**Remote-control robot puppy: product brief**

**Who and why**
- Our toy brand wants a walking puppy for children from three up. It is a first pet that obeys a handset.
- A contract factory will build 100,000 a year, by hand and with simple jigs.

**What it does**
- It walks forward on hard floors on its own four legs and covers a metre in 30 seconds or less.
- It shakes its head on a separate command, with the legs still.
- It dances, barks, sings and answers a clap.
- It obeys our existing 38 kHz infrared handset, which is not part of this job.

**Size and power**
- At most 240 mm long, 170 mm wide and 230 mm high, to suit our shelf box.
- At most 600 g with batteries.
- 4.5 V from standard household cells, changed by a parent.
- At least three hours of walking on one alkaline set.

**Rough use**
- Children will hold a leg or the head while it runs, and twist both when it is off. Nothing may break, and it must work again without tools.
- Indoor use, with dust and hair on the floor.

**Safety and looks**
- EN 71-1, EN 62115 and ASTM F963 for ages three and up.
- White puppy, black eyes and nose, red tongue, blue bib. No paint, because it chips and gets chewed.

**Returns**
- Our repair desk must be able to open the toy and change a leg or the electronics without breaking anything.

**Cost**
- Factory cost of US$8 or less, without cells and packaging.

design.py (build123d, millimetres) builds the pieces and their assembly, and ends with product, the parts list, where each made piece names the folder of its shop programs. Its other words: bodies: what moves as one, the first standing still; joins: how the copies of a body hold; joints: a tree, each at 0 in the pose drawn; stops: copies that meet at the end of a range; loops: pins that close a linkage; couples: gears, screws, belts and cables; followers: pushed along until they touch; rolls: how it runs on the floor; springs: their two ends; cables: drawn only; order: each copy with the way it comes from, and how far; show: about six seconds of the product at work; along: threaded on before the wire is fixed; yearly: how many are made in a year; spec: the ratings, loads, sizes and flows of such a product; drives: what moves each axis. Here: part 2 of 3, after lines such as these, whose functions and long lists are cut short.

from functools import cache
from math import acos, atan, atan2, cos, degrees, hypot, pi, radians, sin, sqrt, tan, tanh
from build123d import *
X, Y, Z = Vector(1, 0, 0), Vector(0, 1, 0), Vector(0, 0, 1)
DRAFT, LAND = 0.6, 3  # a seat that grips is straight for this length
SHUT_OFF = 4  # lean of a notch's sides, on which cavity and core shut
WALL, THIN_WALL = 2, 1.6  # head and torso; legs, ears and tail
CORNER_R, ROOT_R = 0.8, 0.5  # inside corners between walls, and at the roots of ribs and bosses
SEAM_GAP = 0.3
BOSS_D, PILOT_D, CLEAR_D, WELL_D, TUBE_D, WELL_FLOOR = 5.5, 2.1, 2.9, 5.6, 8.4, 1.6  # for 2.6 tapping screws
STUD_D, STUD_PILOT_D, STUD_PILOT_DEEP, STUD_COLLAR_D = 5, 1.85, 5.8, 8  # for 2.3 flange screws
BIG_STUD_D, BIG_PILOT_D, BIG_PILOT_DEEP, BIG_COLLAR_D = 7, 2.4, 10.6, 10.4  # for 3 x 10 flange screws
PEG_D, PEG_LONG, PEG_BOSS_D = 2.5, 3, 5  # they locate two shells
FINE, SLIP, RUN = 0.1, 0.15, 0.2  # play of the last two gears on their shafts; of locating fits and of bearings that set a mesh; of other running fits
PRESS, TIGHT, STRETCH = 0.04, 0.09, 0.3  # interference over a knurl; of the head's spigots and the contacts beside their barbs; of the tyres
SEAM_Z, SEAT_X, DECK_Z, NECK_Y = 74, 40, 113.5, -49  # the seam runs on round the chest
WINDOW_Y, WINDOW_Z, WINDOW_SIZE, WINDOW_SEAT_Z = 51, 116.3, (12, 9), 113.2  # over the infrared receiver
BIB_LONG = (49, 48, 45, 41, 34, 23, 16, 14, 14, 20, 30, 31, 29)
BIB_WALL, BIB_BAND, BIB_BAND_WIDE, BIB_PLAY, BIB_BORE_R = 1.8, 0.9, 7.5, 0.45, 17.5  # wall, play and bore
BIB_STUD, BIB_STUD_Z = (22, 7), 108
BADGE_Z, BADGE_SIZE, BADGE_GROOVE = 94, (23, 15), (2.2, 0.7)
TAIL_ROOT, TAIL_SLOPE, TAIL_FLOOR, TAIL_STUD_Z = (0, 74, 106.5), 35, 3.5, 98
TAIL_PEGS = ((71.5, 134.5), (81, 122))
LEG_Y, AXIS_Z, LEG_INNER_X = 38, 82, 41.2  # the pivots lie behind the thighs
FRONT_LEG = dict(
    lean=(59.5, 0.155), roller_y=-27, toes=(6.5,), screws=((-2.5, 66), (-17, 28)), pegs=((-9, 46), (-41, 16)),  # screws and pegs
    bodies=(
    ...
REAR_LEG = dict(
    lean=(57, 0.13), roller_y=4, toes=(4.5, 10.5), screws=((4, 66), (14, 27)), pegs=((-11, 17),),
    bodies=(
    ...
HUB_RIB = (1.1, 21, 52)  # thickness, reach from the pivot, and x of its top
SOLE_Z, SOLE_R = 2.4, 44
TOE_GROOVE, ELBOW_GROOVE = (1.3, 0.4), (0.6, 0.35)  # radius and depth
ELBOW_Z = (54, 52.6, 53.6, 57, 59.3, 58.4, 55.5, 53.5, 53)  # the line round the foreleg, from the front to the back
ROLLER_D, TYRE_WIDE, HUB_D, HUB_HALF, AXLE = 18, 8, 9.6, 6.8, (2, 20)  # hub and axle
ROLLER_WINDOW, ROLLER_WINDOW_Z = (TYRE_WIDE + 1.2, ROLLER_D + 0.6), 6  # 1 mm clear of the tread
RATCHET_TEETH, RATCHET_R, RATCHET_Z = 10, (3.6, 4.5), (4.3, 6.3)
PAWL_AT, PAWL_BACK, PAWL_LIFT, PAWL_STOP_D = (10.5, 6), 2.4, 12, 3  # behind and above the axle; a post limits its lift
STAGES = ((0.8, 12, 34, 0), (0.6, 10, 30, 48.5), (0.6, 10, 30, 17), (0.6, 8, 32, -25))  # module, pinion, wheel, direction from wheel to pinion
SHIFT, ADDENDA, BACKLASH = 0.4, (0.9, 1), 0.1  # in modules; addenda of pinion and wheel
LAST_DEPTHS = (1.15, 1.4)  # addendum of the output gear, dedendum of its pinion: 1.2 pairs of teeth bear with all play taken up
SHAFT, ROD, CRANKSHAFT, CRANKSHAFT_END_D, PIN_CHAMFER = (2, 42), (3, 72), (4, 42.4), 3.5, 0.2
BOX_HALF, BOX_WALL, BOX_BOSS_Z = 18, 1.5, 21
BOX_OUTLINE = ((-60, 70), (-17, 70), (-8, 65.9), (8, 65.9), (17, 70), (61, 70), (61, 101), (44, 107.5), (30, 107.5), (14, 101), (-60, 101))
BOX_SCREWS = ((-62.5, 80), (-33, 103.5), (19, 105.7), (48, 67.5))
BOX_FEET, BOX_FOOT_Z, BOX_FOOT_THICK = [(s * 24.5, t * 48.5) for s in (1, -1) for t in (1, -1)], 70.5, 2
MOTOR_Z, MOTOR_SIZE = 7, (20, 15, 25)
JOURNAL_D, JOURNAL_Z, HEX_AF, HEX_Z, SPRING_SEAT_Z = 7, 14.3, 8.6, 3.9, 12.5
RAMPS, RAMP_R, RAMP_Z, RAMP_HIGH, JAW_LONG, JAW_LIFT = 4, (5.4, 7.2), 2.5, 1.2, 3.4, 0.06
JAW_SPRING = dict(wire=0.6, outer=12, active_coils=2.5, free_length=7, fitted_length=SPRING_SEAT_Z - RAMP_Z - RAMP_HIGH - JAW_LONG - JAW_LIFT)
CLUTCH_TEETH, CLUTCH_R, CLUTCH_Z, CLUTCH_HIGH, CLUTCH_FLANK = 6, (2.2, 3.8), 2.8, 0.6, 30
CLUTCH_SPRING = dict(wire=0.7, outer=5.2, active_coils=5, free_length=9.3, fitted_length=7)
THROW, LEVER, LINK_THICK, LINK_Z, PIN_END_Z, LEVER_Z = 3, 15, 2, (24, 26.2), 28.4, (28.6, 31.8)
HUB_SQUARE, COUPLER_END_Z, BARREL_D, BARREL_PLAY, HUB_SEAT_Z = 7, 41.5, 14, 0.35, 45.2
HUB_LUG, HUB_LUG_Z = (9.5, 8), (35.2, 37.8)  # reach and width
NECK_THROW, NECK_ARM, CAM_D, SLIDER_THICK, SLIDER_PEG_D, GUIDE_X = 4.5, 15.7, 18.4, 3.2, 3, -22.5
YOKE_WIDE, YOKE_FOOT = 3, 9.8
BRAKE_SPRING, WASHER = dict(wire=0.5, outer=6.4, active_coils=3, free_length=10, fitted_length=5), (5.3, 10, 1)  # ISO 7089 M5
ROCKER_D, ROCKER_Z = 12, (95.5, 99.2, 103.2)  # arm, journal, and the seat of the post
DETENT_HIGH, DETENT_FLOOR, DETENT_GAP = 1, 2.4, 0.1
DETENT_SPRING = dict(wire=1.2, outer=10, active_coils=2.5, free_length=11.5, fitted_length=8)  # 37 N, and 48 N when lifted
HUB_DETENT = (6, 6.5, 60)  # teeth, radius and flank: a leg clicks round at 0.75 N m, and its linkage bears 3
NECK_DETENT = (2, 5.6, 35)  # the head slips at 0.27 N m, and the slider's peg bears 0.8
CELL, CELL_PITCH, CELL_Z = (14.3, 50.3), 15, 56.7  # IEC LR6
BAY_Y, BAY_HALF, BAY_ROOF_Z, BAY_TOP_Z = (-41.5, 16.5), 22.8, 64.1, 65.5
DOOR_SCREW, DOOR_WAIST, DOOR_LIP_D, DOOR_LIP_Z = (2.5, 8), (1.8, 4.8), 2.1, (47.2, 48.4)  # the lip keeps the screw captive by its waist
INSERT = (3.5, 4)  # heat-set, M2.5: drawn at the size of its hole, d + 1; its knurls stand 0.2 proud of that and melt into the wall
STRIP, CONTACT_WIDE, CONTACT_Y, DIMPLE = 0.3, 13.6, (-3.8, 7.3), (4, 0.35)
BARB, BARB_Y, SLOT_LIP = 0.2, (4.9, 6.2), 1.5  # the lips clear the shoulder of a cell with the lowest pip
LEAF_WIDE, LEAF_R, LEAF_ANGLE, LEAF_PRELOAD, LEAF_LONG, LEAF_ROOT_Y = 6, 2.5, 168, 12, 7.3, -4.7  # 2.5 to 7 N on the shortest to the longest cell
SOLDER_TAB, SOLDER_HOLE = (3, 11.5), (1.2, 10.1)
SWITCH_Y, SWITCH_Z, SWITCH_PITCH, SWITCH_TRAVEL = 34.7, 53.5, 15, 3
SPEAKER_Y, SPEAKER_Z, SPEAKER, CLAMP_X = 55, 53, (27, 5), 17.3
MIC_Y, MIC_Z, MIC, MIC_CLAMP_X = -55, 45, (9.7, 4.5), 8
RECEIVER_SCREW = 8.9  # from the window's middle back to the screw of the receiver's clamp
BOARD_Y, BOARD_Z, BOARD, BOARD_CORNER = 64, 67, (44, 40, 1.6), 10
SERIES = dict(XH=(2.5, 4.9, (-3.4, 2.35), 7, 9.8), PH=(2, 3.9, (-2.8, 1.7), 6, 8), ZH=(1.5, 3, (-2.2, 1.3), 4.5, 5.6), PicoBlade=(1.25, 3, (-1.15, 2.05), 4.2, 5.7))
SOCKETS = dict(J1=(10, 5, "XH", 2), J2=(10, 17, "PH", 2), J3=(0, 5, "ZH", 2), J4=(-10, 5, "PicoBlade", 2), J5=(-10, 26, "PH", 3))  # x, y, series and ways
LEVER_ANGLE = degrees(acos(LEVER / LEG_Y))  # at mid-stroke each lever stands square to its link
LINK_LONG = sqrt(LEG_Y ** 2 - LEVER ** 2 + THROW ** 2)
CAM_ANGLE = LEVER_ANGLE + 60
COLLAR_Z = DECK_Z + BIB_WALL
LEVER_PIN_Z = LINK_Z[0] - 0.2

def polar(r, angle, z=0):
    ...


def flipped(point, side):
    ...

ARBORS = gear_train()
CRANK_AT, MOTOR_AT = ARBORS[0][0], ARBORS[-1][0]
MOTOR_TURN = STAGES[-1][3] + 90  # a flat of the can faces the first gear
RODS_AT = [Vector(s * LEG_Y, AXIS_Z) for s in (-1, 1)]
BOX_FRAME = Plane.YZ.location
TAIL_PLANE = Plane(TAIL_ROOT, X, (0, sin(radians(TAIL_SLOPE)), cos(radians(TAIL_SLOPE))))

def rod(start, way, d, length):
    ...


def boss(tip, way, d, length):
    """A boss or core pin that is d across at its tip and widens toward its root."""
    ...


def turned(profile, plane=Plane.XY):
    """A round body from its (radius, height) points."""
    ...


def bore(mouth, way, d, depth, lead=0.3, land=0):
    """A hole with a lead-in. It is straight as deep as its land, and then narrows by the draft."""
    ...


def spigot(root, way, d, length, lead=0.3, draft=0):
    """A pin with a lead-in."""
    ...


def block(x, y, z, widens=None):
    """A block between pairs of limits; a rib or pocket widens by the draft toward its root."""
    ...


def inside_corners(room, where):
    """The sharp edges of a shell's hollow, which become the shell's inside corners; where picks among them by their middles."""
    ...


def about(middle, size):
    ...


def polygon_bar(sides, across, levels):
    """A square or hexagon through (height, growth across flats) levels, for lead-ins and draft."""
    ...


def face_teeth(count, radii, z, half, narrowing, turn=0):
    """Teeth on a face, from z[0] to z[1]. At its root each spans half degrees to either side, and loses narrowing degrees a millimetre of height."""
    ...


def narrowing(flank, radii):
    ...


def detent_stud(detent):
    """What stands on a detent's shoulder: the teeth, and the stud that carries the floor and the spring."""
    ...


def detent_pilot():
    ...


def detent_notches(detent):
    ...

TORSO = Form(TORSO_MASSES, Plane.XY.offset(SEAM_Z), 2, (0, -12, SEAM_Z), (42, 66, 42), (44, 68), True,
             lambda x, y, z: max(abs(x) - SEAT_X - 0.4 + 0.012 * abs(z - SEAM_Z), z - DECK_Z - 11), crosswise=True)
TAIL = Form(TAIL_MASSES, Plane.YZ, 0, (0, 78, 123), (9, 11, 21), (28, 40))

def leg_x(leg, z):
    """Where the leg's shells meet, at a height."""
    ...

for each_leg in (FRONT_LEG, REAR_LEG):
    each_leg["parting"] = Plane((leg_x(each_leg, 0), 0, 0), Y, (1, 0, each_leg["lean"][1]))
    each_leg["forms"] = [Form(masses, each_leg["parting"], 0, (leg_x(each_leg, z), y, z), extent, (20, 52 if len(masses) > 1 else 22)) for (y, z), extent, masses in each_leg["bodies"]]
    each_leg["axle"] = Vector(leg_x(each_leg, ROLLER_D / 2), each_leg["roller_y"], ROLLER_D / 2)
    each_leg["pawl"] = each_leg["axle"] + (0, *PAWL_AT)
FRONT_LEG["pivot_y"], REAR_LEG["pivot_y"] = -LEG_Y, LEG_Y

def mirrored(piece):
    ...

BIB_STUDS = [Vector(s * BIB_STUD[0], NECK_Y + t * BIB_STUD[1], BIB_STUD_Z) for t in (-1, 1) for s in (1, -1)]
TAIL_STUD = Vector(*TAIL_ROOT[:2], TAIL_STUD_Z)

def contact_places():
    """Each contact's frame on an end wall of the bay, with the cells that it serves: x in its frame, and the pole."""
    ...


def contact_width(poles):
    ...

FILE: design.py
def make_window():
    """Dark to the eye and clear to infrared; the receiver sits in its hollow."""
    with BuildPart() as window:
        with BuildSketch():
            RectangleRounded(WINDOW_SIZE[0] - 0.15, WINDOW_SIZE[1] - 0.15, 1.5)
        extrude(amount=WINDOW_Z - WINDOW_SEAT_Z, taper=DRAFT)
        with BuildSketch():
            RectangleRounded(WINDOW_SIZE[0] + 4, WINDOW_SIZE[1] + 4, 2.5)
        extrude(amount=-1.2)
        add(block(about(0, 5), about(0, 5), (-2, 1.6)), mode=Mode.SUBTRACT)
    return window.part


# ---------------------------------------------------------------- bib and tail

def bib_long(turn):
    k = round(min(turn % 360, -turn % 360) / 7.5)
    if k % 2 == 0:
        return BIB_LONG[k // 2]
    a, b, c, d = (BIB_LONG[12 - abs(12 - abs(i))] for i in range(k // 2 - 1, k // 2 + 3))
    return (9 * (b + c) - a - d) / 16


@cache
def bib_line(turn):
    """Points and normals of the torso from the hem up to the deck, at an angle round the neck: five under the band, then nine more.
    Below the chest's fullest place the bib hangs straight."""
    out, hub, full_z = polar(1, turn - 90), Vector(0, NECK_Y, SEAM_Z), SEAM_Z + 8
    fullest, _ = TORSO.spot(hub + Z * (full_z - SEAM_Z), out * 40)
    edge = TORSO.spot((0, NECK_Y, DECK_Z), out * 20)[0] - hub

    @cache
    def at(slope):
        p, n = TORSO.spot(hub, out * 35 * cos(radians(slope)) + Z * 35 * sin(radians(slope)))
        if p.Z < full_z:
            p, n = fullest + (out * 0.035 - Z) * (full_z - p.Z), Vector(n.X, n.Y, 0.035).normalized()
        flat = (out * n.dot(out) + Z * n.Z).normalized()
        return p, flat / flat.dot(n)

    slopes, runs = [degrees(atan2(edge.Z, edge.dot(out)))], [0]
    while runs[-1] <= bib_long(turn):
        slopes.append(slopes[-1] - 1)
        runs.append(runs[-1] + (at(slopes[-1])[0] - at(slopes[-2])[0]).length)
    long, line = bib_long(turn), []
    crease = max(long - BIB_BAND_WIDE, 0.5 * long)
    for run in (long, long - 1, *(crease + (long - 1 - crease) * k / 3 for k in (2, 1)), *(crease * k / 9 for k in range(9, -1, -1))):
        k = sum(r <= run for r in runs) - 1
        line.append(at(slopes[k] - (run - runs[k]) / (runs[k + 1] - runs[k])))
    return line


def bib_outside(turn, sink=0):
    """The outer face from the hem up: a band that flares from a crease and fades toward the front, then the even wall."""
    flare = BIB_BAND * sin(radians(min(turn % 360, -turn % 360, 90))) ** 2
    rises = [1, 1, 2 / 3, 1 / 3] + [0] * 10
    return [p + n * (BIB_PLAY + BIB_WALL + flare * rise - sink) for (p, n), rise in zip(bib_line(turn), rises)]


def bib_section(turn):
    out, line, outside = polar(1, turn - 90), bib_line(turn), bib_outside(turn)
    inside = [p + n * BIB_PLAY for p, n in line]
    inside[-1] = Vector(inside[-1].X, inside[-1].Y, DECK_Z)
    way = outside[-1] - outside[-2]
    outside[-1], corner = (outside[-2] + way * ((z - outside[-2].Z) / way.Z) for z in (DECK_Z + 0.6, COLLAR_Z))
    lip, bore_at = inside[0] + line[0][1] * 0.8, Vector(0, NECK_Y) + out * BIB_BORE_R
    return Wire([Edge.make_bezier(lip, outside[0], outside[1]), Edge.make_spline(outside[1:5]), Edge.make_spline(outside[4:], parameters=list(range(10))),
                 Edge.make_bezier(outside[-1], corner, corner - out * 1.5),
                 *Wire.make_polygon([corner - out * 1.5, bore_at + Z * COLLAR_Z, bore_at + Z * DECK_Z, inside[-1]], close=False).edges(),
                 Edge.make_spline(inside[:1:-1] + inside[:1], parameters=list(range(13))), Edge.make_line(inside[0], lip)])


def bib_turns(middle, half=90):
    return [middle + 7.5 * k for k in range(-round(half / 7.5), round(half / 7.5) + 1)]


def bib_core(sink):
    """What lies behind the bib's front, up to a depth under its face."""
    sections = []
    for turn in bib_turns(0, 60):
        line = bib_outside(turn, sink)[1:]
        back = [Vector(0, NECK_Y, p.Z) + polar(8, turn - 90) for p in (line[-1], line[0])]
        sections.append(Wire([Edge.make_spline(line), *Wire.make_polygon([line[-1], *back, line[0]], close=False).edges()]))
    return Solid.make_loft(sections)


def beyond_bib(side, more):
    """What lies past the seam of the front (-1) or rear (1) bib; the seam opens toward the top."""
    return Pos(0, NECK_Y + side * (0.05 + more), DECK_Z - 16) * Rot(-side * DRAFT, 0, 0) * block((-70, 70), (0, -side * 30), (-60, 50))


def bib_half(middle, studs):
    side = 1 if middle else -1
    with BuildPart() as bib:
        add(Solid.make_loft([bib_section(turn) for turn in bib_turns(middle)]))
        fillet(bib.edges().filter_by_position(Axis.Z, DECK_Z - 0.1, DECK_Z + 0.1).sort_by(SortBy.LENGTH)[-1], CORNER_R)  # under the collar
        add(beyond_bib(side, 0), mode=Mode.SUBTRACT)
        add([boss(at, Z, STUD_D, DECK_Z - BIB_STUD_Z + 0.5) for at in studs])
        add([bore(at, Z, STUD_PILOT_D, STUD_PILOT_DEEP) for at in studs], mode=Mode.SUBTRACT)
    return bib.part


BADGE_PLANE = Plane((0, NECK_Y - 12, BADGE_Z), X, -Y)


def make_front_bib():
    with BuildPart() as groove:
        with BuildSketch(BADGE_PLANE):
            Ellipse(*BADGE_SIZE)
            Ellipse(*(size - BADGE_GROOVE[0] for size in BADGE_SIZE), mode=Mode.SUBTRACT)
        extrude(amount=30)
        add(bib_core(BADGE_GROOVE[1]), mode=Mode.SUBTRACT)
    with BuildPart() as bib:
        add(bib_half(0, BIB_STUDS[:2]))
        add(groove.part, mode=Mode.SUBTRACT)
    return bib.part


def make_rear_bib():
    return bib_half(180, BIB_STUDS[2:])


def below_tail(side, rise, lean):
    return TAIL_PLANE * (Rot(0, -side * lean, 0) * block((-30, 30), (-30, 30), (-30, rise)))


def tail_half(side):
    """The left half has the pegs and the stud, which runs whole through the floor; the right half is glued round it."""
    # No core reaches round the curl, so the tail is two hollow halves with a seam
    with BuildPart() as room:
        add(TAIL.half(side, THIN_WALL, -1))
        add(below_tail(side, TAIL_FLOOR, DRAFT), mode=Mode.SUBTRACT)
        add([boss((-side * 2, y, z), X * side, PEG_BOSS_D - (side > 0), 14) for y, z in TAIL_PEGS], mode=Mode.SUBTRACT)
    with BuildPart() as tail:
        add(TAIL.half(side))
        add(below_tail(side, 0, DRAFT), mode=Mode.SUBTRACT)
        add(room.part, mode=Mode.SUBTRACT)
        if side > 0:
            add([spigot((0, y, z), -X, PEG_D - SLIP, PEG_LONG) for y, z in TAIL_PEGS])
            add(spigot(TAIL_STUD + Z * 18, -Z, BIG_STUD_D, 18) & below_tail(side, TAIL_FLOOR, DRAFT))
            add(bore(TAIL_STUD, Z, BIG_PILOT_D, BIG_PILOT_DEEP), mode=Mode.SUBTRACT)
        else:
            add(rod(TAIL_STUD, Z, BIG_STUD_D + FINE, 16), mode=Mode.SUBTRACT)
            add([bore((0, y, z), -X, PEG_D, PEG_LONG + 1.5, land=LAND) for y, z in TAIL_PEGS], mode=Mode.SUBTRACT)
    return tail.part


def make_left_tail_half():
    return tail_half(1)


def make_right_tail_half():
    return tail_half(-1)


# ---------------------------------------------------------------- legs

def below_sole(leg, wall=0):
    """What lies under the sole, a rocker that clears the floor through the leg's swing."""
    centre = Vector(leg["axle"].X, leg["axle"].Y, SOLE_Z + SOLE_R)
    ball = Plane(centre, Z, Y) * Solid.make_sphere(SOLE_R - wall)
    return block(about(centre.X, 50), about(centre.Y, 64), (-15, 18)) - ball


def groove(spots, radius, depth, lifts):
    """A round groove along points of the skin; lifts lets it run out."""
    path = Edge.make_spline([p + n * (radius - depth + lift) for (p, n), lift in zip(spots, lifts)])
    return Solid.sweep(Face(Wire.make_circle(radius, Plane(path @ 0, spots[0][1] - path % 0 * spots[0][1].dot(path % 0), path % 0))), Wire([path]))


def leg_grooves(leg, side):
    limb, paw = leg["forms"]
    grooves = []
    for x in leg["toes"][:2 if side > 0 else 1]:
        ways = [Vector(-leg["lean"][1] * sin(radians(turn)), -cos(radians(turn)), sin(radians(turn))) for turn in range(-28, 63, 10)]
        grooves.append(groove([paw.spot(paw.middle + X * side * x, way * 20) for way in ways], *TOE_GROOVE, [0] * 8 + [0.2, 0.8]))
    if leg is FRONT_LEG:
        turns = [(z, 180 * k / (len(ELBOW_Z) - 1)) for k, z in enumerate(ELBOW_Z)]
        turns = [(ELBOW_Z[0], -10), *turns, (ELBOW_Z[-1], 190)]
        grooves.append(groove([limb.spot((leg_x(leg, z), limb.middle.Y, z), flipped(polar(15, turn - 90), side)) for z, turn in turns], *ELBOW_GROOVE, [0] * len(turns)))
    return grooves


def leg_points(leg, name, beyond=0):
    return [Vector(leg_x(leg, z) - beyond, y, z) for y, z in leg[name]]


SPIGOT_LONG = 1.2


def roller_window(leg, side, growth=0, foot_z=0):
    """A shell's half of the window in the sole; its ends lean, for the mould to shut on them."""
    half_x, half_y = (size / 2 + growth for size in ROLLER_WINDOW)
    ends = ((half_x, half_y), (-2, half_y + (half_x + 2) * tan(radians(SHUT_OFF))))
    corners = [(leg["axle"].X + side * x, leg["axle"].Y + s * y, foot_z) for s in (1, -1) for x, y in ends[::s]]
    return Solid.extrude(Face(Wire.make_polygon(corners)), Z * (ROLLER_WINDOW_Z + growth - foot_z))


def leg_shell(leg, side, room):
    """One half of a left leg round its hollow."""
    with BuildPart() as shell:
        add([form.half(side, 0, SEAM_GAP / 2) for form in leg["forms"]])
        add(below_sole(leg), mode=Mode.SUBTRACT)
        if side < 0:
            add(block((0, LEG_INNER_X), (-60, 60), (0, 110)), mode=Mode.SUBTRACT)
        add(leg_grooves(leg, side), mode=Mode.SUBTRACT)
        add(room, mode=Mode.SUBTRACT)
        add(roller_window(leg, side), mode=Mode.SUBTRACT)
        add(boss(leg["axle"] + X * side * HUB_HALF, -X * side, 2 * RATCHET_R[1] + 1, HUB_HALF), mode=Mode.SUBTRACT)  # the sole clears the ratchet
        add(bore(leg["axle"] + X * side * (HUB_HALF + 0.2), X * side, AXLE[0] + SLIP, AXLE[1] / 2 - HUB_HALF, land=LAND + 1), mode=Mode.SUBTRACT)
    return shell.part


def outer_leg_shell(leg):
    screws, pegs, pawl_seat = leg_points(leg, "screws"), leg_points(leg, "pegs"), leg["pawl"] + X * (RATCHET_Z[1] + 0.2)
    bosses = [boss(at - X * 2, X, BOSS_D, 25) for at in screws] + [boss(at - X * 2, X, PEG_BOSS_D - 1, 25) for at in pegs]
    bosses += [boss(leg["axle"] + X * (HUB_HALF + 0.2), X, PEG_BOSS_D, 15), boss(pawl_seat, X, PEG_BOSS_D - 1, 15)]
    bosses.append(boss(leg["pawl"] + Vector(RATCHET_Z[0], -6.5, PAWL_BACK + PAWL_STOP_D / 2).rotate(Axis.X, -PAWL_LIFT), X, PAWL_STOP_D, 15))
    with BuildPart() as room:
        add([form.half(1, THIN_WALL, -1) for form in leg["forms"]])
        add(below_sole(leg, THIN_WALL), mode=Mode.SUBTRACT)
        add(bosses, mode=Mode.SUBTRACT)
    with BuildPart() as shell:
        add(leg_shell(leg, 1, room.part))
        add([spigot(at + X, -X, BOSS_D - 1, 1 + SPIGOT_LONG) for at in screws])
        add([spigot(at + X, -X, PEG_D - SLIP, 1 + PEG_LONG) for at in pegs])
        add(spigot(pawl_seat, -X, PEG_D, 5.5, draft=DRAFT))
        add([bore(at - X * SPIGOT_LONG, X, PILOT_D, 11) for at in screws], mode=Mode.SUBTRACT)
    return shell.part


HUB_PLANE = Plane((0, 0, AXIS_Z), (0, cos(radians(LEVER_ANGLE)), sin(radians(LEVER_ANGLE))), X)


def hub_rib():
    """One of three ribs that cross at a leg's hub; its round roots run out into the flat wall."""
    thick, reach, top_x = HUB_RIB
    floor_x = LEG_INNER_X + THIN_WALL - 0.02
    side = [(top_x, thick / 2), (floor_x, thick / 2 + (top_x - floor_x) * tan(radians(DRAFT))), (floor_x, 2), (floor_x - 1, 2)]
    with BuildPart() as rib:
        with BuildSketch() as section:
            Polygon(*side, *[(x, -y) for x, y in side[::-1]], align=None)
            fillet(section.vertices().group_by(Axis.X)[1].sort_by(Axis.Y)[1:3], ROOT_R)
        extrude(amount=reach + 1, both=True)
        add(block((LEG_INNER_X, top_x + 1), about(0, 5), (-reach, reach), -X), mode=Mode.INTERSECT)
    return rib.part


def inner_leg_shell(leg):
    screws, pegs, pawl_seat = leg_points(leg, "screws"), leg_points(leg, "pegs"), leg["pawl"] + X * (RATCHET_Z[0] - 0.2)
    limb, paw = (form.half(-1, THIN_WALL, -1) for form in leg["forms"])
    in_shell = lambda at: at.X < leg_x(leg, at.Z)
    with BuildPart() as paw_room:
        add(paw)
        add(below_sole(leg, THIN_WALL), mode=Mode.SUBTRACT)
        fillet(inside_corners(paw_room, in_shell), CORNER_R)
    with BuildPart() as room:
        add(limb)
        add(block((0, LEG_INNER_X + THIN_WALL), (-60, 60), (0, 110)), mode=Mode.SUBTRACT)
        fillet(inside_corners(room, in_shell), CORNER_R)
        add(below_sole(leg, THIN_WALL), mode=Mode.SUBTRACT)
        add(paw_room.part)
        add([boss(at + X * 2, -X, PEG_BOSS_D, 25) for at in pegs] + [boss(leg["axle"] - X * (HUB_HALF + 0.2), -X, PEG_BOSS_D, 15)], mode=Mode.SUBTRACT)
        fillet(inside_corners(room, lambda at: in_shell(at) and any((at - axis).cross(X).length < PEG_BOSS_D * 0.6 for axis in (*pegs, leg["axle"]))), ROOT_R)
        add([boss(at + X * 2, -X, TUBE_D, 25) for at in screws] + [boss(pawl_seat, -X, PEG_BOSS_D, 25)], mode=Mode.SUBTRACT)
        add([Pos(0, 0, AXIS_Z) * Rot(turn, 0, 0) * hub_rib() for turn in (0, 60, 120)], mode=Mode.SUBTRACT)
    with BuildPart() as shell:
        add(leg_shell(leg, -1, room.part))
        add(boss(pawl_seat, -X, PEG_BOSS_D, 8))
        add(boss((HUB_SEAT_Z + DETENT_FLOOR, 0, AXIS_Z), -X, BARREL_D + 2 * THIN_WALL, HUB_SEAT_Z + DETENT_FLOOR - LEG_INNER_X - 1))
        add(bore((LEG_INNER_X, 0, AXIS_Z), X, BARREL_D + FINE, HUB_SEAT_Z - LEG_INNER_X, 0.4), mode=Mode.SUBTRACT)
        with Locations(HUB_PLANE.offset(HUB_SEAT_Z)):
            add(detent_notches(HUB_DETENT), mode=Mode.SUBTRACT)
        add([rod(at - X * SPIGOT_LONG, X, BOSS_D - 1 + 2 * SLIP, 3) for at in screws], mode=Mode.SUBTRACT)
        add([rod(at, -X, CLEAR_D, 4) for at in screws], mode=Mode.SUBTRACT)
        add([boss(at, -X, WELL_D, 20) for at in leg_points(leg, "screws", SPIGOT_LONG + WELL_FLOOR)], mode=Mode.SUBTRACT)
        add([bore(at + X * 0.2, -X, PEG_D, 7, 0.6) for at in pegs], mode=Mode.SUBTRACT)
        add(bore(pawl_seat, -X, PEG_D + 0.1, 13), mode=Mode.SUBTRACT)
    return shell.part


@cache
def make_left_front_outer_shell():
    return outer_leg_shell(FRONT_LEG)


@cache
def make_left_front_inner_shell():
    return inner_leg_shell(FRONT_LEG)


@cache
def make_left_rear_outer_shell():
    return outer_leg_shell(REAR_LEG)


@cache
def make_left_rear_inner_shell():
    return inner_leg_shell(REAR_LEG)


def make_right_front_outer_shell():
    return mirrored(make_left_front_outer_shell())


def make_right_front_inner_shell():
    return mirrored(make_left_front_inner_shell())


def make_right_rear_outer_shell():
    return mirrored(make_left_rear_outer_shell())


def make_right_rear_inner_shell():
    return mirrored(make_left_rear_inner_shell())


def ratchet_outline():
    """Steep flanks face aft over the top, so that the roller turns forward only."""
    pitch = 360 / RATCHET_TEETH
    return [polar(r, 84 + pitch * k + more) for k in range(RATCHET_TEETH) for r, more in ((RATCHET_R[0], 0), (RATCHET_R[1], 0), (RATCHET_R[1], 5))]


def make_roller_hub():
    """A ratchet on each side lets one hub serve left and right paws."""
    with BuildPart() as hub:
        with BuildSketch():
            Polygon(*ratchet_outline(), align=None)
        extrude(amount=RATCHET_Z[1], both=True)
        add(turned([(0, -HUB_HALF), (2.2, -HUB_HALF), (2.2, -TYRE_WIDE / 2), (HUB_D / 2 - 0.2, -TYRE_WIDE / 2), (HUB_D / 2, 0.5 - TYRE_WIDE / 2), (HUB_D / 2, TYRE_WIDE / 2 - 0.5),
                    (HUB_D / 2 - 0.2, TYRE_WIDE / 2), (2.2, TYRE_WIDE / 2), (2.2, HUB_HALF), (0, HUB_HALF)]))
        add([bore((0, 0, s * HUB_HALF), -Z * s, AXLE[0] + RUN, HUB_HALF, land=HUB_HALF) for s in (1, -1)], mode=Mode.SUBTRACT)
    return hub.part


def make_tyre():
    with BuildPart() as tyre:
        with BuildSketch(Plane.XZ):
            with BuildLine():
                edge, inside, half = ROLLER_D / 2 - 1.4, (HUB_D - STRETCH) / 2, TYRE_WIDE / 2
                ThreePointArc((edge, -half), (ROLLER_D / 2, 0), (edge, half))
                Polyline((edge, half), (inside + 0.4, half), (inside, half - 0.4), (inside, 0.4 - half), (inside + 0.4, -half), (edge, -half))
            make_face()
        revolve(axis=Axis.Z)
    return tyre.part


def make_pawl():
    """It lies on the ratchet by its own weight. The origin is its pin."""
    nose = polar(RATCHET_R[0] + 0.06, 82.5) - Vector(PAWL_AT)
    with BuildPart() as pawl:
        with BuildSketch():
            Circle(2.5)
            Polygon(nose, nose + (2.2, 1.2), (-1.5, -1), (0, PAWL_BACK), (nose.X + 1.5, PAWL_BACK), nose + (0.15, 3), align=None)
            Circle(PEG_D / 2 + 0.1, mode=Mode.SUBTRACT)
        extrude(amount=RATCHET_Z[1] - RATCHET_Z[0])
    return pawl.part


# ---------------------------------------------------------------- gears and couplings

def teeth(module, count, shift, z, addendum, dedendum):
    """Involute teeth of 20 degrees between two heights; one tooth points along x."""
    pitch = module * count / 2
    base, tip, root = pitch * cos(radians(20)), pitch + module * (addendum + shift), pitch + module * (shift - dedendum)
    unroll = lambda r: sqrt((r / base) ** 2 - 1) - acos(base / r)
    half = lambda r: degrees((pi / 2 + 2 * shift * tan(radians(20)) - BACKLASH) / count + unroll(pitch) - unroll(r))
    foot = max(base, root)
    radii = [foot + (tip - foot) * f for f in (0, 0.15, 0.4, 0.7, 1)]
    edges = []
    for k in range(count):
        at, step = 360 * k / count, 360 / count
        up, down = ([polar(r, at + s * half(r), z[0]) for r in radii[::-s]] for s in (-1, 1))
        floor = [polar(root, at + half(foot), z[0]), polar(root, at + step - half(foot), z[0])]
        edges += [Edge.make_spline(up), Edge.make_line(up[-1], down[0]), Edge.make_spline(down), Edge.make_line(*floor)]
        if foot > root:
            edges += [Edge.make_line(down[-1], floor[0]), Edge.make_line(floor[1], polar(foot, at + step - half(foot), z[0]))]
    return Solid.extrude(Face(Wire(edges)), Z * (z[1] - z[0]))


def wheel(stage, z):
    return teeth(STAGES[stage][0], STAGES[stage][2], -SHIFT, z, ADDENDA[1] if stage else LAST_DEPTHS[0], 1.25)


def pinion(stage, z):
    return teeth(STAGES[stage][0], STAGES[stage][1], SHIFT, z, ADDENDA[0], 1.25 if stage else LAST_DEPTHS[1])


def through_bore(d, low, high, lead=0.2):
    return turned([(0, low), (d / 2 + lead, low), (d / 2, low + lead), (d / 2, high - lead), (d / 2 + lead, high), (0, high)])


PINION_Z, FIRST_GEAR_Z, SECOND_GEAR_Z, CLUTCH_WHEEL_Z, CLUTCH_PINION_Z = (12, 16.5), (7.5, 13, 16), (3.6, 8.5, 12), (4.2, 7.6), -3


def make_motor_pinion():
    with BuildPart() as gear:
        add(pinion(3, PINION_Z))
        add(through_bore(SHAFT[0] - PRESS, *PINION_Z, 0.15), mode=Mode.SUBTRACT)
    return gear.part


def compound_gear(stage, z):
    with BuildPart() as gear:
        add(wheel(stage, z[1:]))
        add(pinion(stage - 1, z[:2]))
        add(through_bore(SHAFT[0] - PRESS, z[0], z[2]), mode=Mode.SUBTRACT)
    return gear.part


def make_first_gear():
    return compound_gear(3, FIRST_GEAR_Z)


def make_second_gear():
    return compound_gear(2, SECOND_GEAR_Z)


def clutch_teeth(turn, root_z, tip_z):
    """Face teeth with flat flanks, which ride over each other when a leg is held."""
    rate = narrowing(CLUTCH_FLANK, CLUTCH_R)
    return face_teeth(CLUTCH_TEETH, CLUTCH_R, (root_z, tip_z), 90 / CLUTCH_TEETH + rate * CLUTCH_HIGH / 2 - 0.3, rate, turn)


def make_clutch_wheel():
    face_z = CLUTCH_Z + CLUTCH_HIGH
    with BuildPart() as gear:
        add(wheel(1, CLUTCH_WHEEL_Z))
        add(rod((0, 0, face_z), Z, 2 * CLUTCH_R[1] + 0.8, 1))
        add(clutch_teeth(180 / CLUTCH_TEETH, face_z, CLUTCH_Z + 0.03))
        add(through_bore(SHAFT[0] - PRESS, face_z, CLUTCH_WHEEL_Z[1]), mode=Mode.SUBTRACT)
    return gear.part


def make_clutch_pinion():
    with BuildPart() as gear:
        add(pinion(0, (CLUTCH_PINION_Z, CLUTCH_Z)))
        add(clutch_teeth(0, CLUTCH_Z, CLUTCH_Z + CLUTCH_HIGH - 0.03))
        add(through_bore(SHAFT[0] + FINE, CLUTCH_PINION_Z, CLUTCH_Z), mode=Mode.SUBTRACT)
    return gear.part


COLLAR_SEAT_Z = CLUTCH_PINION_Z - CLUTCH_SPRING["fitted_length"]


def make_clutch_collar():
    with BuildPart() as collar:
        add(turned([(0, -3.5), (3.2, -3.5), (3.2, 0), (1.8, 0), (1.8, 1.2), (0, 1.2)]))
        add(through_bore(SHAFT[0] - PRESS, -3.5, 1.2, 0.15), mode=Mode.SUBTRACT)
    return collar.part


def ramp_ring(below):
    """A ring of one-way teeth that rise from z = 0; their steep faces lead when it turns about +z."""
    span = 360 / RAMPS
    section = lambda turn: Wire.make_polygon([polar(r, turn, z) for low in [RAMP_HIGH * (turn + span + 0.2) / (span - 3.8)]
                                              for r, z in ((RAMP_R[0] - 0.4, low), (RAMP_R[1] + 0.4, low), (RAMP_R[1] + 0.4, 2), (RAMP_R[0] - 0.4, 2))])
    with BuildPart() as ring:
        add(turned([(RAMP_R[0], -below), (RAMP_R[1], -below), (RAMP_R[1], RAMP_HIGH), (RAMP_R[0], RAMP_HIGH)]))
        with PolarLocations(0, RAMPS):
            add(Solid.make_loft([section(-span - 0.2 + (span - 1) * k / 6) for k in range(7)]), mode=Mode.SUBTRACT)
    return ring.part


def make_output_gear():
    """It runs on the crankshaft itself. Its two rings of ramps drive opposite ways: the left one the legs, the right one the neck."""
    web, ring = 1.2, Pos(0, 0, RAMP_Z) * ramp_ring(RAMP_Z - 0.5)
    with BuildPart() as gear:
        add(wheel(0, (-2.5, 2.5)))
        add([turned([(4.4, s * web), (10.6, s * web), (10.7, s * 2.5), (4.3, s * 2.5)]) for s in (1, -1)], mode=Mode.SUBTRACT)
        add(rod((0, 0, 0.15 - HEX_Z), Z, 8.4, 2 * HEX_Z - 0.3))
        add([ring, Rot(180, 0, 0) * ring])
        add(through_bore(CRANKSHAFT[0] + FINE, 0.15 - HEX_Z, HEX_Z - 0.15, 0.3), mode=Mode.SUBTRACT)
    return gear.part


def make_jaw():
    with BuildPart() as jaw:
        add(ramp_ring(JAW_LONG))
        add(rod((0, 0, -JAW_LONG), Z, 2 * RAMP_R[1], JAW_LONG - 0.3))
        add(polygon_bar(6, HEX_AF + RUN, [(-JAW_LONG, 0.4), (0.3 - JAW_LONG, 0), (0, 0)]), mode=Mode.SUBTRACT)
    return jaw.part


def jaw_guide(side):
    """The hexagon on which a jaw slides, with a long lead-in."""
    return polygon_bar(6, HEX_AF, [(side * HEX_Z, -1.2), (side * (HEX_Z + 0.8), -0.05), (side * SPRING_SEAT_Z, 0.1)])


def make_drive_sleeve():
    """Pressed down to the crankshaft's shoulder, it shuts gear, jaws and springs in on the shaft before the gearbox is closed."""
    end_z = JOURNAL_Z - 0.1
    with BuildPart() as sleeve:
        add(jaw_guide(1))
        add(rod((0, 0, SPRING_SEAT_Z), Z, 13, end_z - SPRING_SEAT_Z))
        add(through_bore(CRANKSHAFT_END_D - PRESS, HEX_Z, end_z, 0.3), mode=Mode.SUBTRACT)
    return sleeve.part

def make_neck_crank():
    flange_z, end_z = -SPRING_SEAT_Z - 1.4, 0.05 - BOX_HALF
    with BuildPart() as crank:
        add(jaw_guide(-1))
        add(rod((0, 0, flange_z), Z, 13, 1.4))
        add(spigot(polar(NECK_THROW, CAM_ANGLE - LEVER_ANGLE, flange_z), -Z, CAM_D, flange_z - end_z))
        add([boss(polar(r, CAM_ANGLE - LEVER_ANGLE + turn, flange_z - 1.4), -Z, d, 4) for r, turn, d in ((8.6, 0, 6.4), (7.3, 50, 3.4), (7.3, -50, 3.4))], mode=Mode.SUBTRACT)
        add(bore((0, 0, end_z), Z, JOURNAL_D + RUN + 0.05, 0.1 - JOURNAL_Z - end_z, 0.2), mode=Mode.SUBTRACT)  # on the crank's hub
        add([through_bore(CRANKSHAFT[0] + SLIP, 0.1 - JOURNAL_Z, -HEX_Z, 0.3), boss((0, 0, -HEX_Z - 1), -Z, CRANKSHAFT[0] + SLIP, JOURNAL_Z - HEX_Z)], mode=Mode.SUBTRACT)  # and on the shaft
    return crank.part


def under_tie():
    """The room in which the cam passes behind the yoke's tie."""
    return block(about(0, CAM_D + RUN), (AXIS_Z - YOKE_FOOT, AXIS_Z - YOKE_FOOT + YOKE_WIDE), (-SLIDER_THICK, SLIDER_THICK / 2 + 0.5))


def make_neck_slider():
    """A yoke on the neck crank, closed by a tie and guided by a post and the front rod; its peg swings the rocker."""
    arch, peg_z, foot = (CAM_D + RUN) / 2, ROCKER_Z[0] - 0.4, AXIS_Z - YOKE_FOOT
    outer = arch + YOKE_WIDE
    with BuildPart() as slider:
        with BuildSketch():
            with Locations((0, AXIS_Z + NECK_THROW + 0.2)):
                Circle(outer)
            Polygon((outer, AXIS_Z + NECK_THROW + 0.2), (0, AXIS_Z + 6), (NECK_Y + 9, AXIS_Z + 6), (NECK_Y + 3, peg_z), (NECK_Y - 3, peg_z),
                    (NECK_Y - 3, AXIS_Z - 2), (NECK_Y + 2, AXIS_Z - 6.5), (-outer - 3, AXIS_Z - 6.5), (-outer, foot), (outer, foot), align=None)
            with Locations((0, AXIS_Z + NECK_THROW + 0.2 - 10)):
                SlotCenterToCenter(20, 2 * arch, rotation=90, mode=Mode.SUBTRACT)
            for x, d in ((GUIDE_X, STUD_D), (-LEG_Y, ROD[0])):
                with Locations((x, AXIS_Z)):
                    SlotCenterToCenter(2 * NECK_THROW + 0.4, d + RUN, mode=Mode.SUBTRACT)
        extrude(amount=SLIDER_THICK / 2, both=True)
        add(block((-outer, outer), (foot, foot + YOKE_WIDE), (SLIDER_THICK / 2, SLIDER_THICK / 2 + 2.5)))
        add(under_tie(), mode=Mode.SUBTRACT)
        add(spigot((NECK_Y, peg_z, 0), Y, SLIDER_PEG_D, ROCKER_Z[1] - peg_z))
    return slider.part


def make_neck_rocker():
    arm_z, journal_z, seat_z = ROCKER_Z
    with BuildPart() as rocker:
        with BuildSketch(Plane.XY.offset(arm_z)):
            Circle(ROCKER_D / 2 + 1.5)
            Polygon((0, 5.5), (-NECK_ARM, 3.8), (-NECK_ARM - 1.3, 2.6), (-NECK_ARM - 1.3, -2.6), (-NECK_ARM, -3.8), (0, -5.5), align=None)
            with Locations((-NECK_ARM - 2, 0)):
                SlotCenterToCenter(6, SLIDER_PEG_D + RUN, mode=Mode.SUBTRACT)
        extrude(amount=journal_z - arm_z)
        add(rod((0, 0, journal_z), Z, ROCKER_D, seat_z - DETENT_GAP - journal_z))
        add(boss((0, 0, seat_z - 2.4), -Z, ROCKER_D - 2 * WALL, 6), mode=Mode.SUBTRACT)
        with Locations((0, 0, seat_z)):
            add(detent_stud(NECK_DETENT))
            add(detent_pilot(), mode=Mode.SUBTRACT)
    return rocker.part


def make_crank():
    """Its hub is the crankshaft's journal. The two cranks are pressed onto the knurled ends in a jig, half a turn apart."""
    disc_z, hub_z = (BOX_BOSS_Z + 0.25, LINK_Z[0] - 0.2), JOURNAL_Z
    with BuildPart() as crank:
        add(spigot((0, 0, disc_z[0]), -Z, JOURNAL_D, disc_z[0] - hub_z))
        add(rod((0, 0, disc_z[0]), Z, 13, disc_z[1] - disc_z[0]))
        add(spigot((THROW, 0, disc_z[1]), Z, STUD_D, PIN_END_Z - disc_z[1]))
        add(bore((0, 0, hub_z), Z, CRANKSHAFT_END_D - PRESS, CRANKSHAFT[1] / 2 - hub_z, land=CRANKSHAFT[1] / 2 - hub_z), mode=Mode.SUBTRACT)
        add(bore((THROW, 0, PIN_END_Z), -Z, STUD_PILOT_D, STUD_PILOT_DEEP), mode=Mode.SUBTRACT)
    return crank.part


def make_leg_link():
    with BuildPart() as link:
        with BuildSketch():
            with Locations((LINK_LONG / 2, 0)):
                Rectangle(LINK_LONG, 7)
            with Locations((0, 0), (LINK_LONG, 0)):
                Circle(4.4)
        extrude(amount=LINK_THICK)
        add(block((10.5, LINK_LONG - 5), about(0, 1.6), (-2, 0), Z))  # against buckling
        with Locations((0, 0), (LINK_LONG, 0)):
            add(through_bore(STUD_D + SLIP, 0, LINK_THICK), mode=Mode.SUBTRACT)
    return link.part


def make_leg_coupler():
    """It turns on the rod; its link, screwed to its lever and to the crank, keeps it there. Its square takes the hub of the leg."""
    foot_z = BOX_BOSS_Z + 0.15
    with BuildPart() as coupler:
        with BuildSketch(Plane.XY.offset(LEVER_Z[0])):
            Circle(7.5)
            Polygon((0, 7), (0, -7), (LEVER, -3.5), (LEVER, 3.5), align=None)
            with Locations((LEVER, 0)):
                Circle(3.6)
        extrude(amount=LEVER_Z[1] - LEVER_Z[0])
        add(turned([(LEVER, LEVER_Z[1]), (LEVER + 4, LEVER_Z[1]), (LEVER + 4, LEVER_Z[1] - 2)]), mode=Mode.SUBTRACT)  # the tip clears the shoulder's wall
        add(boss((0, 0, foot_z), Z, 7, LEVER_Z[0] - foot_z))
        add(spigot((LEVER, 0, LEVER_Z[0]), -Z, STUD_D, LEVER_Z[0] - LEVER_PIN_Z, draft=DRAFT))
        add(polygon_bar(4, HUB_SQUARE, [(LEVER_Z[1], 0.1), (COUPLER_END_Z - 0.8, -0.08), (COUPLER_END_Z, -1.4)]))
        add([bore((0, 0, foot_z), Z, ROD[0] + SLIP + 0.17, 8), rod((0, 0, foot_z), Z, ROD[0] + SLIP, ROD[1] / 2 + 0.3 - foot_z)], mode=Mode.SUBTRACT)
        add(boss((0, 0, ROD[1] / 2 + 2), Z, 3, 5), mode=Mode.SUBTRACT)
        add(bore((LEVER, 0, LEVER_PIN_Z), Z, STUD_PILOT_D, STUD_PILOT_DEEP), mode=Mode.SUBTRACT)
    return coupler.part


def make_leg_hub():
    """It carries the leg on its detent and plugs onto a coupler. The back closes over its barrel, outside the lug, and so keeps the leg in."""
    r, foot_z, shoulder_z, (low, high) = BARREL_D / 2, LEVER_Z[1] + 0.1, HUB_SEAT_Z - DETENT_GAP, HUB_LUG_Z
    with BuildPart() as hub:
        add(turned([(0, foot_z), (r - 0.55, foot_z), (r - 0.05, foot_z + 0.5), (r, low), (r, high), (r - 0.08, shoulder_z - 0.3), (r - 0.38, shoulder_z), (0, shoulder_z)]))
        add(turned([(r - 1, low), (HUB_LUG[0], low), (HUB_LUG[0], high - 0.8), (HUB_LUG[0] - 0.8, high), (r - 1, high)]) & block((0, 2 * r), about(0, HUB_LUG[1]), (0, 50)))
        add(polygon_bar(4, HUB_SQUARE + SLIP, [(foot_z, 0.9), (foot_z + 0.4, 0.1), (COUPLER_END_Z + 1, -0.1)]), mode=Mode.SUBTRACT)
        with Locations((0, 0, HUB_SEAT_Z)):
            add(detent_stud(HUB_DETENT))
            add(detent_pilot(), mode=Mode.SUBTRACT)
    return hub.part


def steel_pin(d, length):
    with BuildPart() as pin:
        Cylinder(d / 2, length)
        chamfer(pin.edges().filter_by(GeomType.CIRCLE), PIN_CHAMFER)
    return pin.part


def make_gear_shaft():
    return steel_pin(*SHAFT)


def make_leg_rod():
    return steel_pin(*ROD)


def make_roller_axle():
    return steel_pin(*AXLE)


def crankshaft_profile():
    """Radius and height: the gear and the neck crank run on its middle; sleeve and cranks are pressed onto its thinner, knurled ends."""
    r, end, half, edge = CRANKSHAFT[0] / 2, CRANKSHAFT_END_D / 2, CRANKSHAFT[1] / 2, 0.4
    return [(0, -half), (end - edge, -half), (end, edge - half), (end, end - r - JOURNAL_Z), (r, -JOURNAL_Z), (r, HEX_Z), (end, HEX_Z + r - end), (end, half - edge), (end - edge, half), (0, half)]


def make_crankshaft():
    with BuildPart() as shaft:
        add(turned(crankshaft_profile()))
    return shaft.part


def coil(spring):
    with BuildPart() as tube:
        with BuildSketch():
            Circle(spring["outer"] / 2)
            Circle(spring["outer"] / 2 - spring["wire"], mode=Mode.SUBTRACT)
        extrude(amount=spring["fitted_length"])
    return tube.part


def make_jaw_spring():
    return coil(JAW_SPRING)


def make_clutch_spring():
    return coil(CLUTCH_SPRING)


def make_detent_spring():
    return coil(DETENT_SPRING)


def make_brake_spring():
    """It drags on the neck's slider, so that the clicking jaw leaves the head still while the legs walk."""
    return coil(BRAKE_SPRING)


# ---------------------------------------------------------------- gearbox

MOTOR_FRAME = Pos(MOTOR_AT) * Rot(0, 0, MOTOR_TURN)
EAR_THICK, FOOT_RISE, ARBOR_BOSS_Z = 2.6, 0.05, SHAFT[1] / 2 + 1.4


def gearbox_half(side):
    """A tray with the bearings, the neck's collar, the ears for the screws and two feet."""
    way, outside = Z * side, BOX_HALF + BOX_WALL
    with BuildSketch() as outline:
        Polygon(*BOX_OUTLINE, align=None)
        fillet(outline.vertices(), 4)
    with BuildPart() as half:
        extrude(outline.sketch, amount=outside, dir=way, taper=DRAFT)
        add(rod((NECK_Y, ROCKER_Z[1] + 1, 0), Y, ROCKER_D + 4, ROCKER_Z[2] - ROCKER_Z[1] - 1.1) & block((-70, 0), (90, 110), (0, side * 10)))
        add([boss((x, y, side * (EAR_THICK if side > 0 else 8)), -way, 8.4 if side > 0 else 7, EAR_THICK if side > 0 else 8) for x, y in BOX_SCREWS])
        extrude(offset(outline.sketch, -BOX_WALL, mode=Mode.PRIVATE), amount=BOX_HALF, dir=way, taper=DRAFT, mode=Mode.SUBTRACT)
        add([boss(at + way * BOX_BOSS_Z, -way, d, 2) for at, d in ((CRANK_AT, JOURNAL_D + 4), *((at, 7) for at in RODS_AT))])
        add([boss(at + way * ARBOR_BOSS_Z, -way, 5, 3.5) for at, _ in ARBORS[1:4]])
        add([bore(at + way * BOX_HALF, way, SHAFT[0] + SLIP, SHAFT[1] / 2 + 0.15 - BOX_HALF, land=LAND + 1) for at, _ in ARBORS[1:4]], mode=Mode.SUBTRACT)
        add([Pos(at) * through_bore(ROD[0] + SLIP, *sorted((side * BOX_HALF, side * BOX_BOSS_Z))) for at in RODS_AT], mode=Mode.SUBTRACT)
        add(rod((NECK_Y, ROCKER_Z[1] - 1, 0), Y, ROCKER_D + 0.2, 8), mode=Mode.SUBTRACT)
        for x, y in BOX_FEET[:2]:
            add(block(about(y, 8), (BOX_FOOT_Z, BOX_FOOT_Z + BOX_FOOT_THICK), (side * (outside - 0.5), side * (x + 3.5)), -way).moved(Pos(0, FOOT_RISE)))
            add([rod((y, BOX_FOOT_Z - 1, side * x), Y, CLEAR_D, 4), block(about(y, CLEAR_D), about(BOX_FOOT_Z + 1, 4), (side * x, side * (x + 4)))], mode=Mode.SUBTRACT)
    return half.part


def make_left_gearbox_half():
    bearing_z = JOURNAL_Z + 0.05
    with BuildPart() as half:
        add(gearbox_half(1))
        add(boss(CRANK_AT + Z * bearing_z, Z, JOURNAL_D + 4, 4))
        add(Pos(CRANK_AT) * through_bore(JOURNAL_D + SLIP, bearing_z, BOX_BOSS_Z), mode=Mode.SUBTRACT)
        for s in (1, -1):  # posts that hold the motor's face and sides
            add(MOTOR_FRAME * block((s * 7.5, s * 11.5), about(0, 2), (MOTOR_Z + RUN, BOX_HALF + 0.5), Z))
            add(MOTOR_FRAME * block((s * (MOTOR_SIZE[0] / 2 + 0.1), s * 11.4), about(0, 1.8), (MOTOR_Z - 4, MOTOR_Z + RUN), Z))
        add(MOTOR_FRAME * block(about(0, 2), (-12.6, -MOTOR_SIZE[1] / 2 - 0.1), (MOTOR_Z - 4, BOX_HALF + 0.5), Z))  # keeps the pinion in mesh
        add([rod((x, y, 0), Z, CLEAR_D, 4) for x, y in BOX_SCREWS], mode=Mode.SUBTRACT)
        add([bore((x, y, 0), Z, 4.5, 1, land=1) for x, y in BOX_SCREWS[::3]], mode=Mode.SUBTRACT)
    return half.part


BRAKE_Z = SLIDER_THICK / 2 - NECK_ARM
GUIDE_Z = BRAKE_Z + WASHER[2] + BRAKE_SPRING["fitted_length"]


def make_right_gearbox_half():
    guide = Vector(GUIDE_X, AXIS_Z)
    with BuildPart() as half:
        add(gearbox_half(-1))
        add(Pos(CRANK_AT) * through_bore(JOURNAL_D + SLIP, -BOX_BOSS_Z, -BOX_HALF), mode=Mode.SUBTRACT)
        add(boss(guide - Z * (NECK_ARM + SLIDER_THICK / 2), -Z, 9, 1))
        add(spigot(guide - Z * BOX_HALF, Z, STUD_D, BOX_HALF + GUIDE_Z, draft=DRAFT))
        add(bore(guide + Z * GUIDE_Z, -Z, STUD_PILOT_D, STUD_PILOT_DEEP), mode=Mode.SUBTRACT)
        add(MOTOR_FRAME * block(about(0, 10), (MOTOR_SIZE[1] / 2 + 0.15, MOTOR_SIZE[1] / 2 + 1.3), (-BOX_HALF - 0.5, -10), -Z))
        add(MOTOR_FRAME * block(about(0, 2), (MOTOR_SIZE[1] / 2 + 0.3, 10.3), (-BOX_HALF - 0.5, 2), -Z))
        add(MOTOR_FRAME * (rod((0, 0, -BOX_BOSS_Z), Z, 10.15, 3.1) + block(about(0, 17.4), about(0, 3.6), (-BOX_BOSS_Z, 0.1 - BOX_HALF))), mode=Mode.SUBTRACT)
        add([spigot((x, y, 0), Z, 4.5 - SLIP, 0.9, 0.2) for x, y in BOX_SCREWS[::3]])
        add([boss((x, y, -6.7), Z, PILOT_D - 0.15, 7.7) for x, y in BOX_SCREWS], mode=Mode.SUBTRACT)
    return half.part


# ---------------------------------------------------------------- electrics

def contact(poles):
    """A barbed plate for a slot of the bay: a dimple meets a cell's plus, a folded leaf its minus. A single one has a solder tab."""
    half, centre, turn = (contact_width(poles) + TIGHT) / 2, Vector(0, LEAF_ROOT_Y, STRIP + LEAF_R), radians(LEAF_ANGLE)
    around = lambda r, f: centre + Vector(0, -sin(turn * f), -cos(turn * f)) * r
    run = Vector(0, -cos(turn), sin(turn)) * LEAF_LONG
    inner, outer = ([around(r, f) for f in (0, 0.5, 1)] for r in (LEAF_R, LEAF_R + STRIP))
    leaf = Face(Wire([Edge.make_three_point_arc(*inner), *Wire.make_polygon([inner[2], inner[2] + run, outer[2] + run, outer[2]], close=False).edges(), Edge.make_three_point_arc(*outer[::-1]),
                      *Wire.make_polygon([outer[0], (0, 0, 0), (0, 0, STRIP), inner[0]], close=False).edges()]))
    dimple = lambda low: turned([(0, low), (DIMPLE[0] / 2 + DIMPLE[1], low), (DIMPLE[0] / 2, low + DIMPLE[1]), (0, low + DIMPLE[1])])
    with BuildPart() as plate:
        with BuildSketch():
            with Locations((0, sum(CONTACT_Y) / 2)):
                RectangleRounded(2 * half, CONTACT_Y[1] - CONTACT_Y[0], 0.6)
            Polygon((-half - BARB, BARB_Y[0]), (half + BARB, BARB_Y[0]), (half, BARB_Y[1]), (-half, BARB_Y[1]), align=None)
            if len(poles) == 1:
                with Locations((0, SOLDER_TAB[1] / 2)):
                    RectangleRounded(*SOLDER_TAB, 0.6)
                with Locations((0, SOLDER_HOLE[1])):
                    Circle(SOLDER_HOLE[0] / 2, mode=Mode.SUBTRACT)
        extrude(amount=STRIP)
        for x, pole in poles.items():
            with Locations((x, 0)):
                if pole == "-":
                    add(Solid.extrude(leaf.moved(Pos(-LEAF_WIDE / 2)), X * LEAF_WIDE))
                else:
                    add(dimple(STRIP))
                    add(dimple(0), mode=Mode.SUBTRACT)
    return plate.part


def make_minus_contact():
    return contact(contact_places()["minus"][1])


def make_plus_contact():
    return contact(contact_places()["plus"][1])


def make_front_bridge_contact():
    return contact(contact_places()["front"][1])


def make_rear_bridge_contact():
    return contact(contact_places()["rear"][1])


def make_speaker_clamp():
    with BuildPart() as clamp:
        with BuildSketch():
            SlotCenterToCenter(2 * CLAMP_X, 8)
            with Locations((CLAMP_X, 0), (-CLAMP_X, 0)):
                Circle(CLEAR_D / 2, mode=Mode.SUBTRACT)
        extrude(amount=WALL)
    return clamp.part


def make_microphone_clamp():
    """Its notch opens aft, so that it goes on round the soldered lead."""
    with BuildPart() as clamp:
        with BuildSketch():
            SlotCenterToCenter(2 * MIC_CLAMP_X, 9)
            with Locations((MIC_CLAMP_X, 0), (-MIC_CLAMP_X, 0)):
                Circle(1.2, mode=Mode.SUBTRACT)
            with Locations((0, 3.5)):
                RectangleRounded(6, 10, 1, mode=Mode.SUBTRACT)
        extrude(amount=THIN_WALL)
    return clamp.part


def make_receiver_clamp():
    """The origin is its screw. Two lips keep the receiver square."""
    with BuildPart() as clamp:
        with BuildSketch():
            with Locations((0, -5.5)):
                RectangleRounded(6, 16.2, 1)
            Circle(1.2, mode=Mode.SUBTRACT)
        extrude(amount=-THIN_WALL)
        add([block(about(0, 5), about(s * 3.7 - RECEIVER_SCREW, 1.2), (-1, 1.2), -Z) for s in (1, -1)])
    return clamp.part


def board_outline():
    half, high = BOARD[0] / 2, BOARD[1]
    return [(-half, 0), (half, 0), (half, high - BOARD_CORNER), (half - BOARD_CORNER, high), (BOARD_CORNER - half, high), (-half, high - BOARD_CORNER)]


def make_board():
    with BuildPart() as board:
        with BuildSketch():
            Polygon(*board_outline(), align=None)
        extrude(amount=BOARD[2])
    return board.part


# ---------------------------------------------------------------- bought parts

def screw(d, length, head_d, head_high, flange_d=0, tip=0.8):
    flange = [(flange_d / 2, 0), (flange_d / 2, 0.6), (head_d / 2, 0.6)] if flange_d else [(head_d / 2, 0)]
    with BuildPart() as part:
        add(turned([(0, -length), (d / 2 - tip * d / 2, -length), (d / 2, tip * d - length), (d / 2, 0), *flange, (head_d / 2, 0.58 * head_high), (head_d / 3, head_high), (0, head_high)]))
        with BuildSketch(Plane.XY.offset(head_high)):
            Rectangle(0.55 * head_d, 0.6)
            Rectangle(0.6, 0.55 * head_d)
        extrude(amount=-0.5 * head_high, mode=Mode.SUBTRACT)
    return part.part


def make_short_screw():
    return screw(2.6, 8, 4.9, 2.16)


def make_head_screw():
    return screw(2.6, 10, 4.9, 2.16)


def make_flange_screw():
    return screw(2.3, 5, 4.2, 1.9, 6.5, 0.4)


def make_big_flange_screw():
    return screw(3, 10, 5.4, 2.4, 10, 0.4)


def make_switch_screw():
    return screw(2, 5, 3.8, 1.66)


def make_door_screw():
    r, (waist, long) = DOOR_SCREW[0] / 2, DOOR_WAIST
    with BuildPart() as captive:
        add(screw(*DOOR_SCREW, 5, 2.1, 0, 0.15))
        add(turned([(waist / 2, 0), (r + 0.1, 0), (r + 0.1, -long), (waist / 2, -long)]), mode=Mode.SUBTRACT)
    return captive.part


def make_door_insert():
    with BuildPart() as insert:
        add(turned([(1.25, 0), (INSERT[0] / 2, 0), (INSERT[0] / 2, -INSERT[1]), (1.25, -INSERT[1])]))
    return insert.part


def make_brake_washer():
    with BuildPart() as washer:
        add(turned([(WASHER[0] / 2, 0), (WASHER[1] / 2, 0), (WASHER[1] / 2, WASHER[2]), (WASHER[0] / 2, WASHER[2])]))
    return washer.part


def make_cell():
    r, length = CELL[0] / 2, CELL[1]
    with BuildPart() as cell:
        add(turned([(0, 0), (r - 0.4, 0), (r, 0.5), (r, length - 1.7), (r - 0.4, length - 1.2), (2.55, length - 1.2), (2.55, length), (0, length)]))
    return cell.part


def make_motor():
    wide, flats, length = MOTOR_SIZE
    with BuildPart() as motor:
        with BuildSketch():
            Circle(wide / 2)
            Rectangle(wide, flats, mode=Mode.INTERSECT)
        extrude(amount=-length)
        add([rod((0, 0, 0), Z, 6, 1.6), rod((0, 0, -length), -Z, 10, 2)])
        add([block(about(s * 7.5, 0.4), about(0, 2), (-length - 3.5, -length)) for s in (1, -1)])
        add(rod((0, 0, -length), Z, SHAFT[0] + 0.04, 30), mode=Mode.SUBTRACT)
    return motor.part


def make_motor_shaft():
    with BuildPart() as shaft:
        add(spigot((0, 0, 0.05 - MOTOR_SIZE[2]), Z, SHAFT[0], MOTOR_SIZE[2] + 9.45, 0.2))
    return shaft.part


def make_speaker():
    r = SPEAKER[0] / 2
    with BuildPart() as speaker:
        add(turned([(0, 0.6), (4, 1.2), (r - 1.5, 0.3), (r - 1.5, 0), (r, 0), (r, 2.2), (7, 3), (7, SPEAKER[1]), (0, SPEAKER[1])]))
    return speaker.part


def make_microphone():
    with BuildPart() as microphone:
        add(rod((0, 0, 0), Z, *MIC))
    return microphone.part


def make_receiver():
    with BuildPart() as receiver:
        add(block(about(0, 6), about(0, 7), (-3, 0)))
        add(spigot((0, 0, 0), Z, 4.4, 2.2, 1.2))
        add([block(about(x, 0.5), (3.5, 6.5), about(-2, 0.4)) for x in (-2.54, 0, 2.54)])
    return receiver.part


def make_switch():
    with BuildPart() as switch:
        add([block(about(0, SWITCH_PITCH + 4.4), about(0, 5.6), (0, 0.5)), block(about(0, 10.6), about(0, 5.6), (0, 5))])
        add([block(about(x, 0.5), about(0, 1.5), (5, 8)) for x in (-3, 0, 3)])
        add([block(about(0, 6 + SWITCH_TRAVEL), about(0, 4.3), (0.5, 3.1)), block(about(0, 3.2 + SWITCH_TRAVEL), about(0, 3.1), (0, 1))], mode=Mode.SUBTRACT)
        add([rod((s * SWITCH_PITCH / 2, 0, 0), Z, 2.2, 1) for s in (1, -1)], mode=Mode.SUBTRACT)
    return switch.part


def make_switch_knob():
    with BuildPart() as knob:
        add([block(about(0, 6), about(0, 4.2), (0.55, 3.05)), block(about(0, 3), about(0, 3), (-9, 1))])
    return knob.part


def plug(socket):
    """A keyed socket with its plug in."""
    _, _, series, ways = SOCKETS[socket]
    pitch, beyond, (back, front), high, mated = SERIES[series]
    long = pitch * (ways - 1) + beyond
    with BuildPart() as part:
        add([block(about(0, long), (back, front), (0, high)), block(about(0, long - 0.1), (back + 0.4, front - 0.4), (high, mated))])
        add(block(about(0, pitch * (ways - 1.5)), (front - 0.4, front), (2, high)), mode=Mode.SUBTRACT)
    return part.part


def pin_at(socket, pin):
    """Where a pin of a socket stands on the board."""
    x, y, series, ways = SOCKETS[socket]
    return x + SERIES[series][0] * (pin - (ways + 1) / 2), y


def make_battery_plug():
    return plug("J1")


def make_two_way_plug():
    return plug("J2")


def make_speaker_plug():
    return plug("J3")


def make_microphone_plug():
    return plug("J4")


def make_three_way_plug():
    return plug("J5")


# ---------------------------------------------------------------- assembly

def driven(at, way):
    """The place of a screw whose head bears at a point and whose shank goes that way."""
    return Plane(at, z_dir=-Vector(way)).location


def arbor(k, z=0):
    return BOX_FRAME * Pos(ARBORS[k][0] + Z * z) * Rot(0, 0, ARBORS[k][1])


def in_box(point):
    return Plane.YZ.from_local_coords(point)


LEGS = [(f"{hand} {end}", side, leg) for hand, side in (("left", 1), ("right", -1)) for end, leg in (("front", FRONT_LEG), ("rear", REAR_LEG))]


def on_leg(side, leg, point):
    return flipped(Vector(point), side) + Y * leg["pivot_y"]


def lever_turn(leg):
    """The shoulder's lever points up and the hip's down, so that the legs of a side swing against each other."""
    return LEVER_ANGLE if leg is FRONT_LEG else LEVER_ANGLE + 180


def link_ends(side, leg):
    z = Z * side * (LINK_Z[leg is REAR_LEG] + LINK_THICK / 2)
    return CRANK_AT + polar(side * THROW, LEVER_ANGLE) + z, Vector(leg["pivot_y"], AXIS_Z) + polar(LEVER, lever_turn(leg)) + z


def link_place(side, leg):
    start, end = link_ends(side, leg)
    return BOX_FRAME * Plane(start - Z * side * LINK_THICK / 2, end - start, Z * side).location


def on_rod(side, leg, turn):
    return BOX_FRAME * Pos(leg["pivot_y"], AXIS_Z) * Rot(0, 0, turn) * HANDS[side < 0]


def cell_place(k):
    wall, way = (BAY_Y[0], -1) if k == 0 else (BAY_Y[1], 1)
    return Plane((k * CELL_PITCH, wall - way * (STRIP + DIMPLE[1] + CELL[1]), CELL_Z), z_dir=Y * way).location


JAW_PLACE = Pos(0, 0, RAMP_Z + RAMP_HIGH + JAW_LIFT) * Rot(180, 0, 0)
JAW_BACK_Z = SPRING_SEAT_Z - JAW_SPRING["fitted_length"]
HANDS = (Location(), Rot(180, 0, 0))
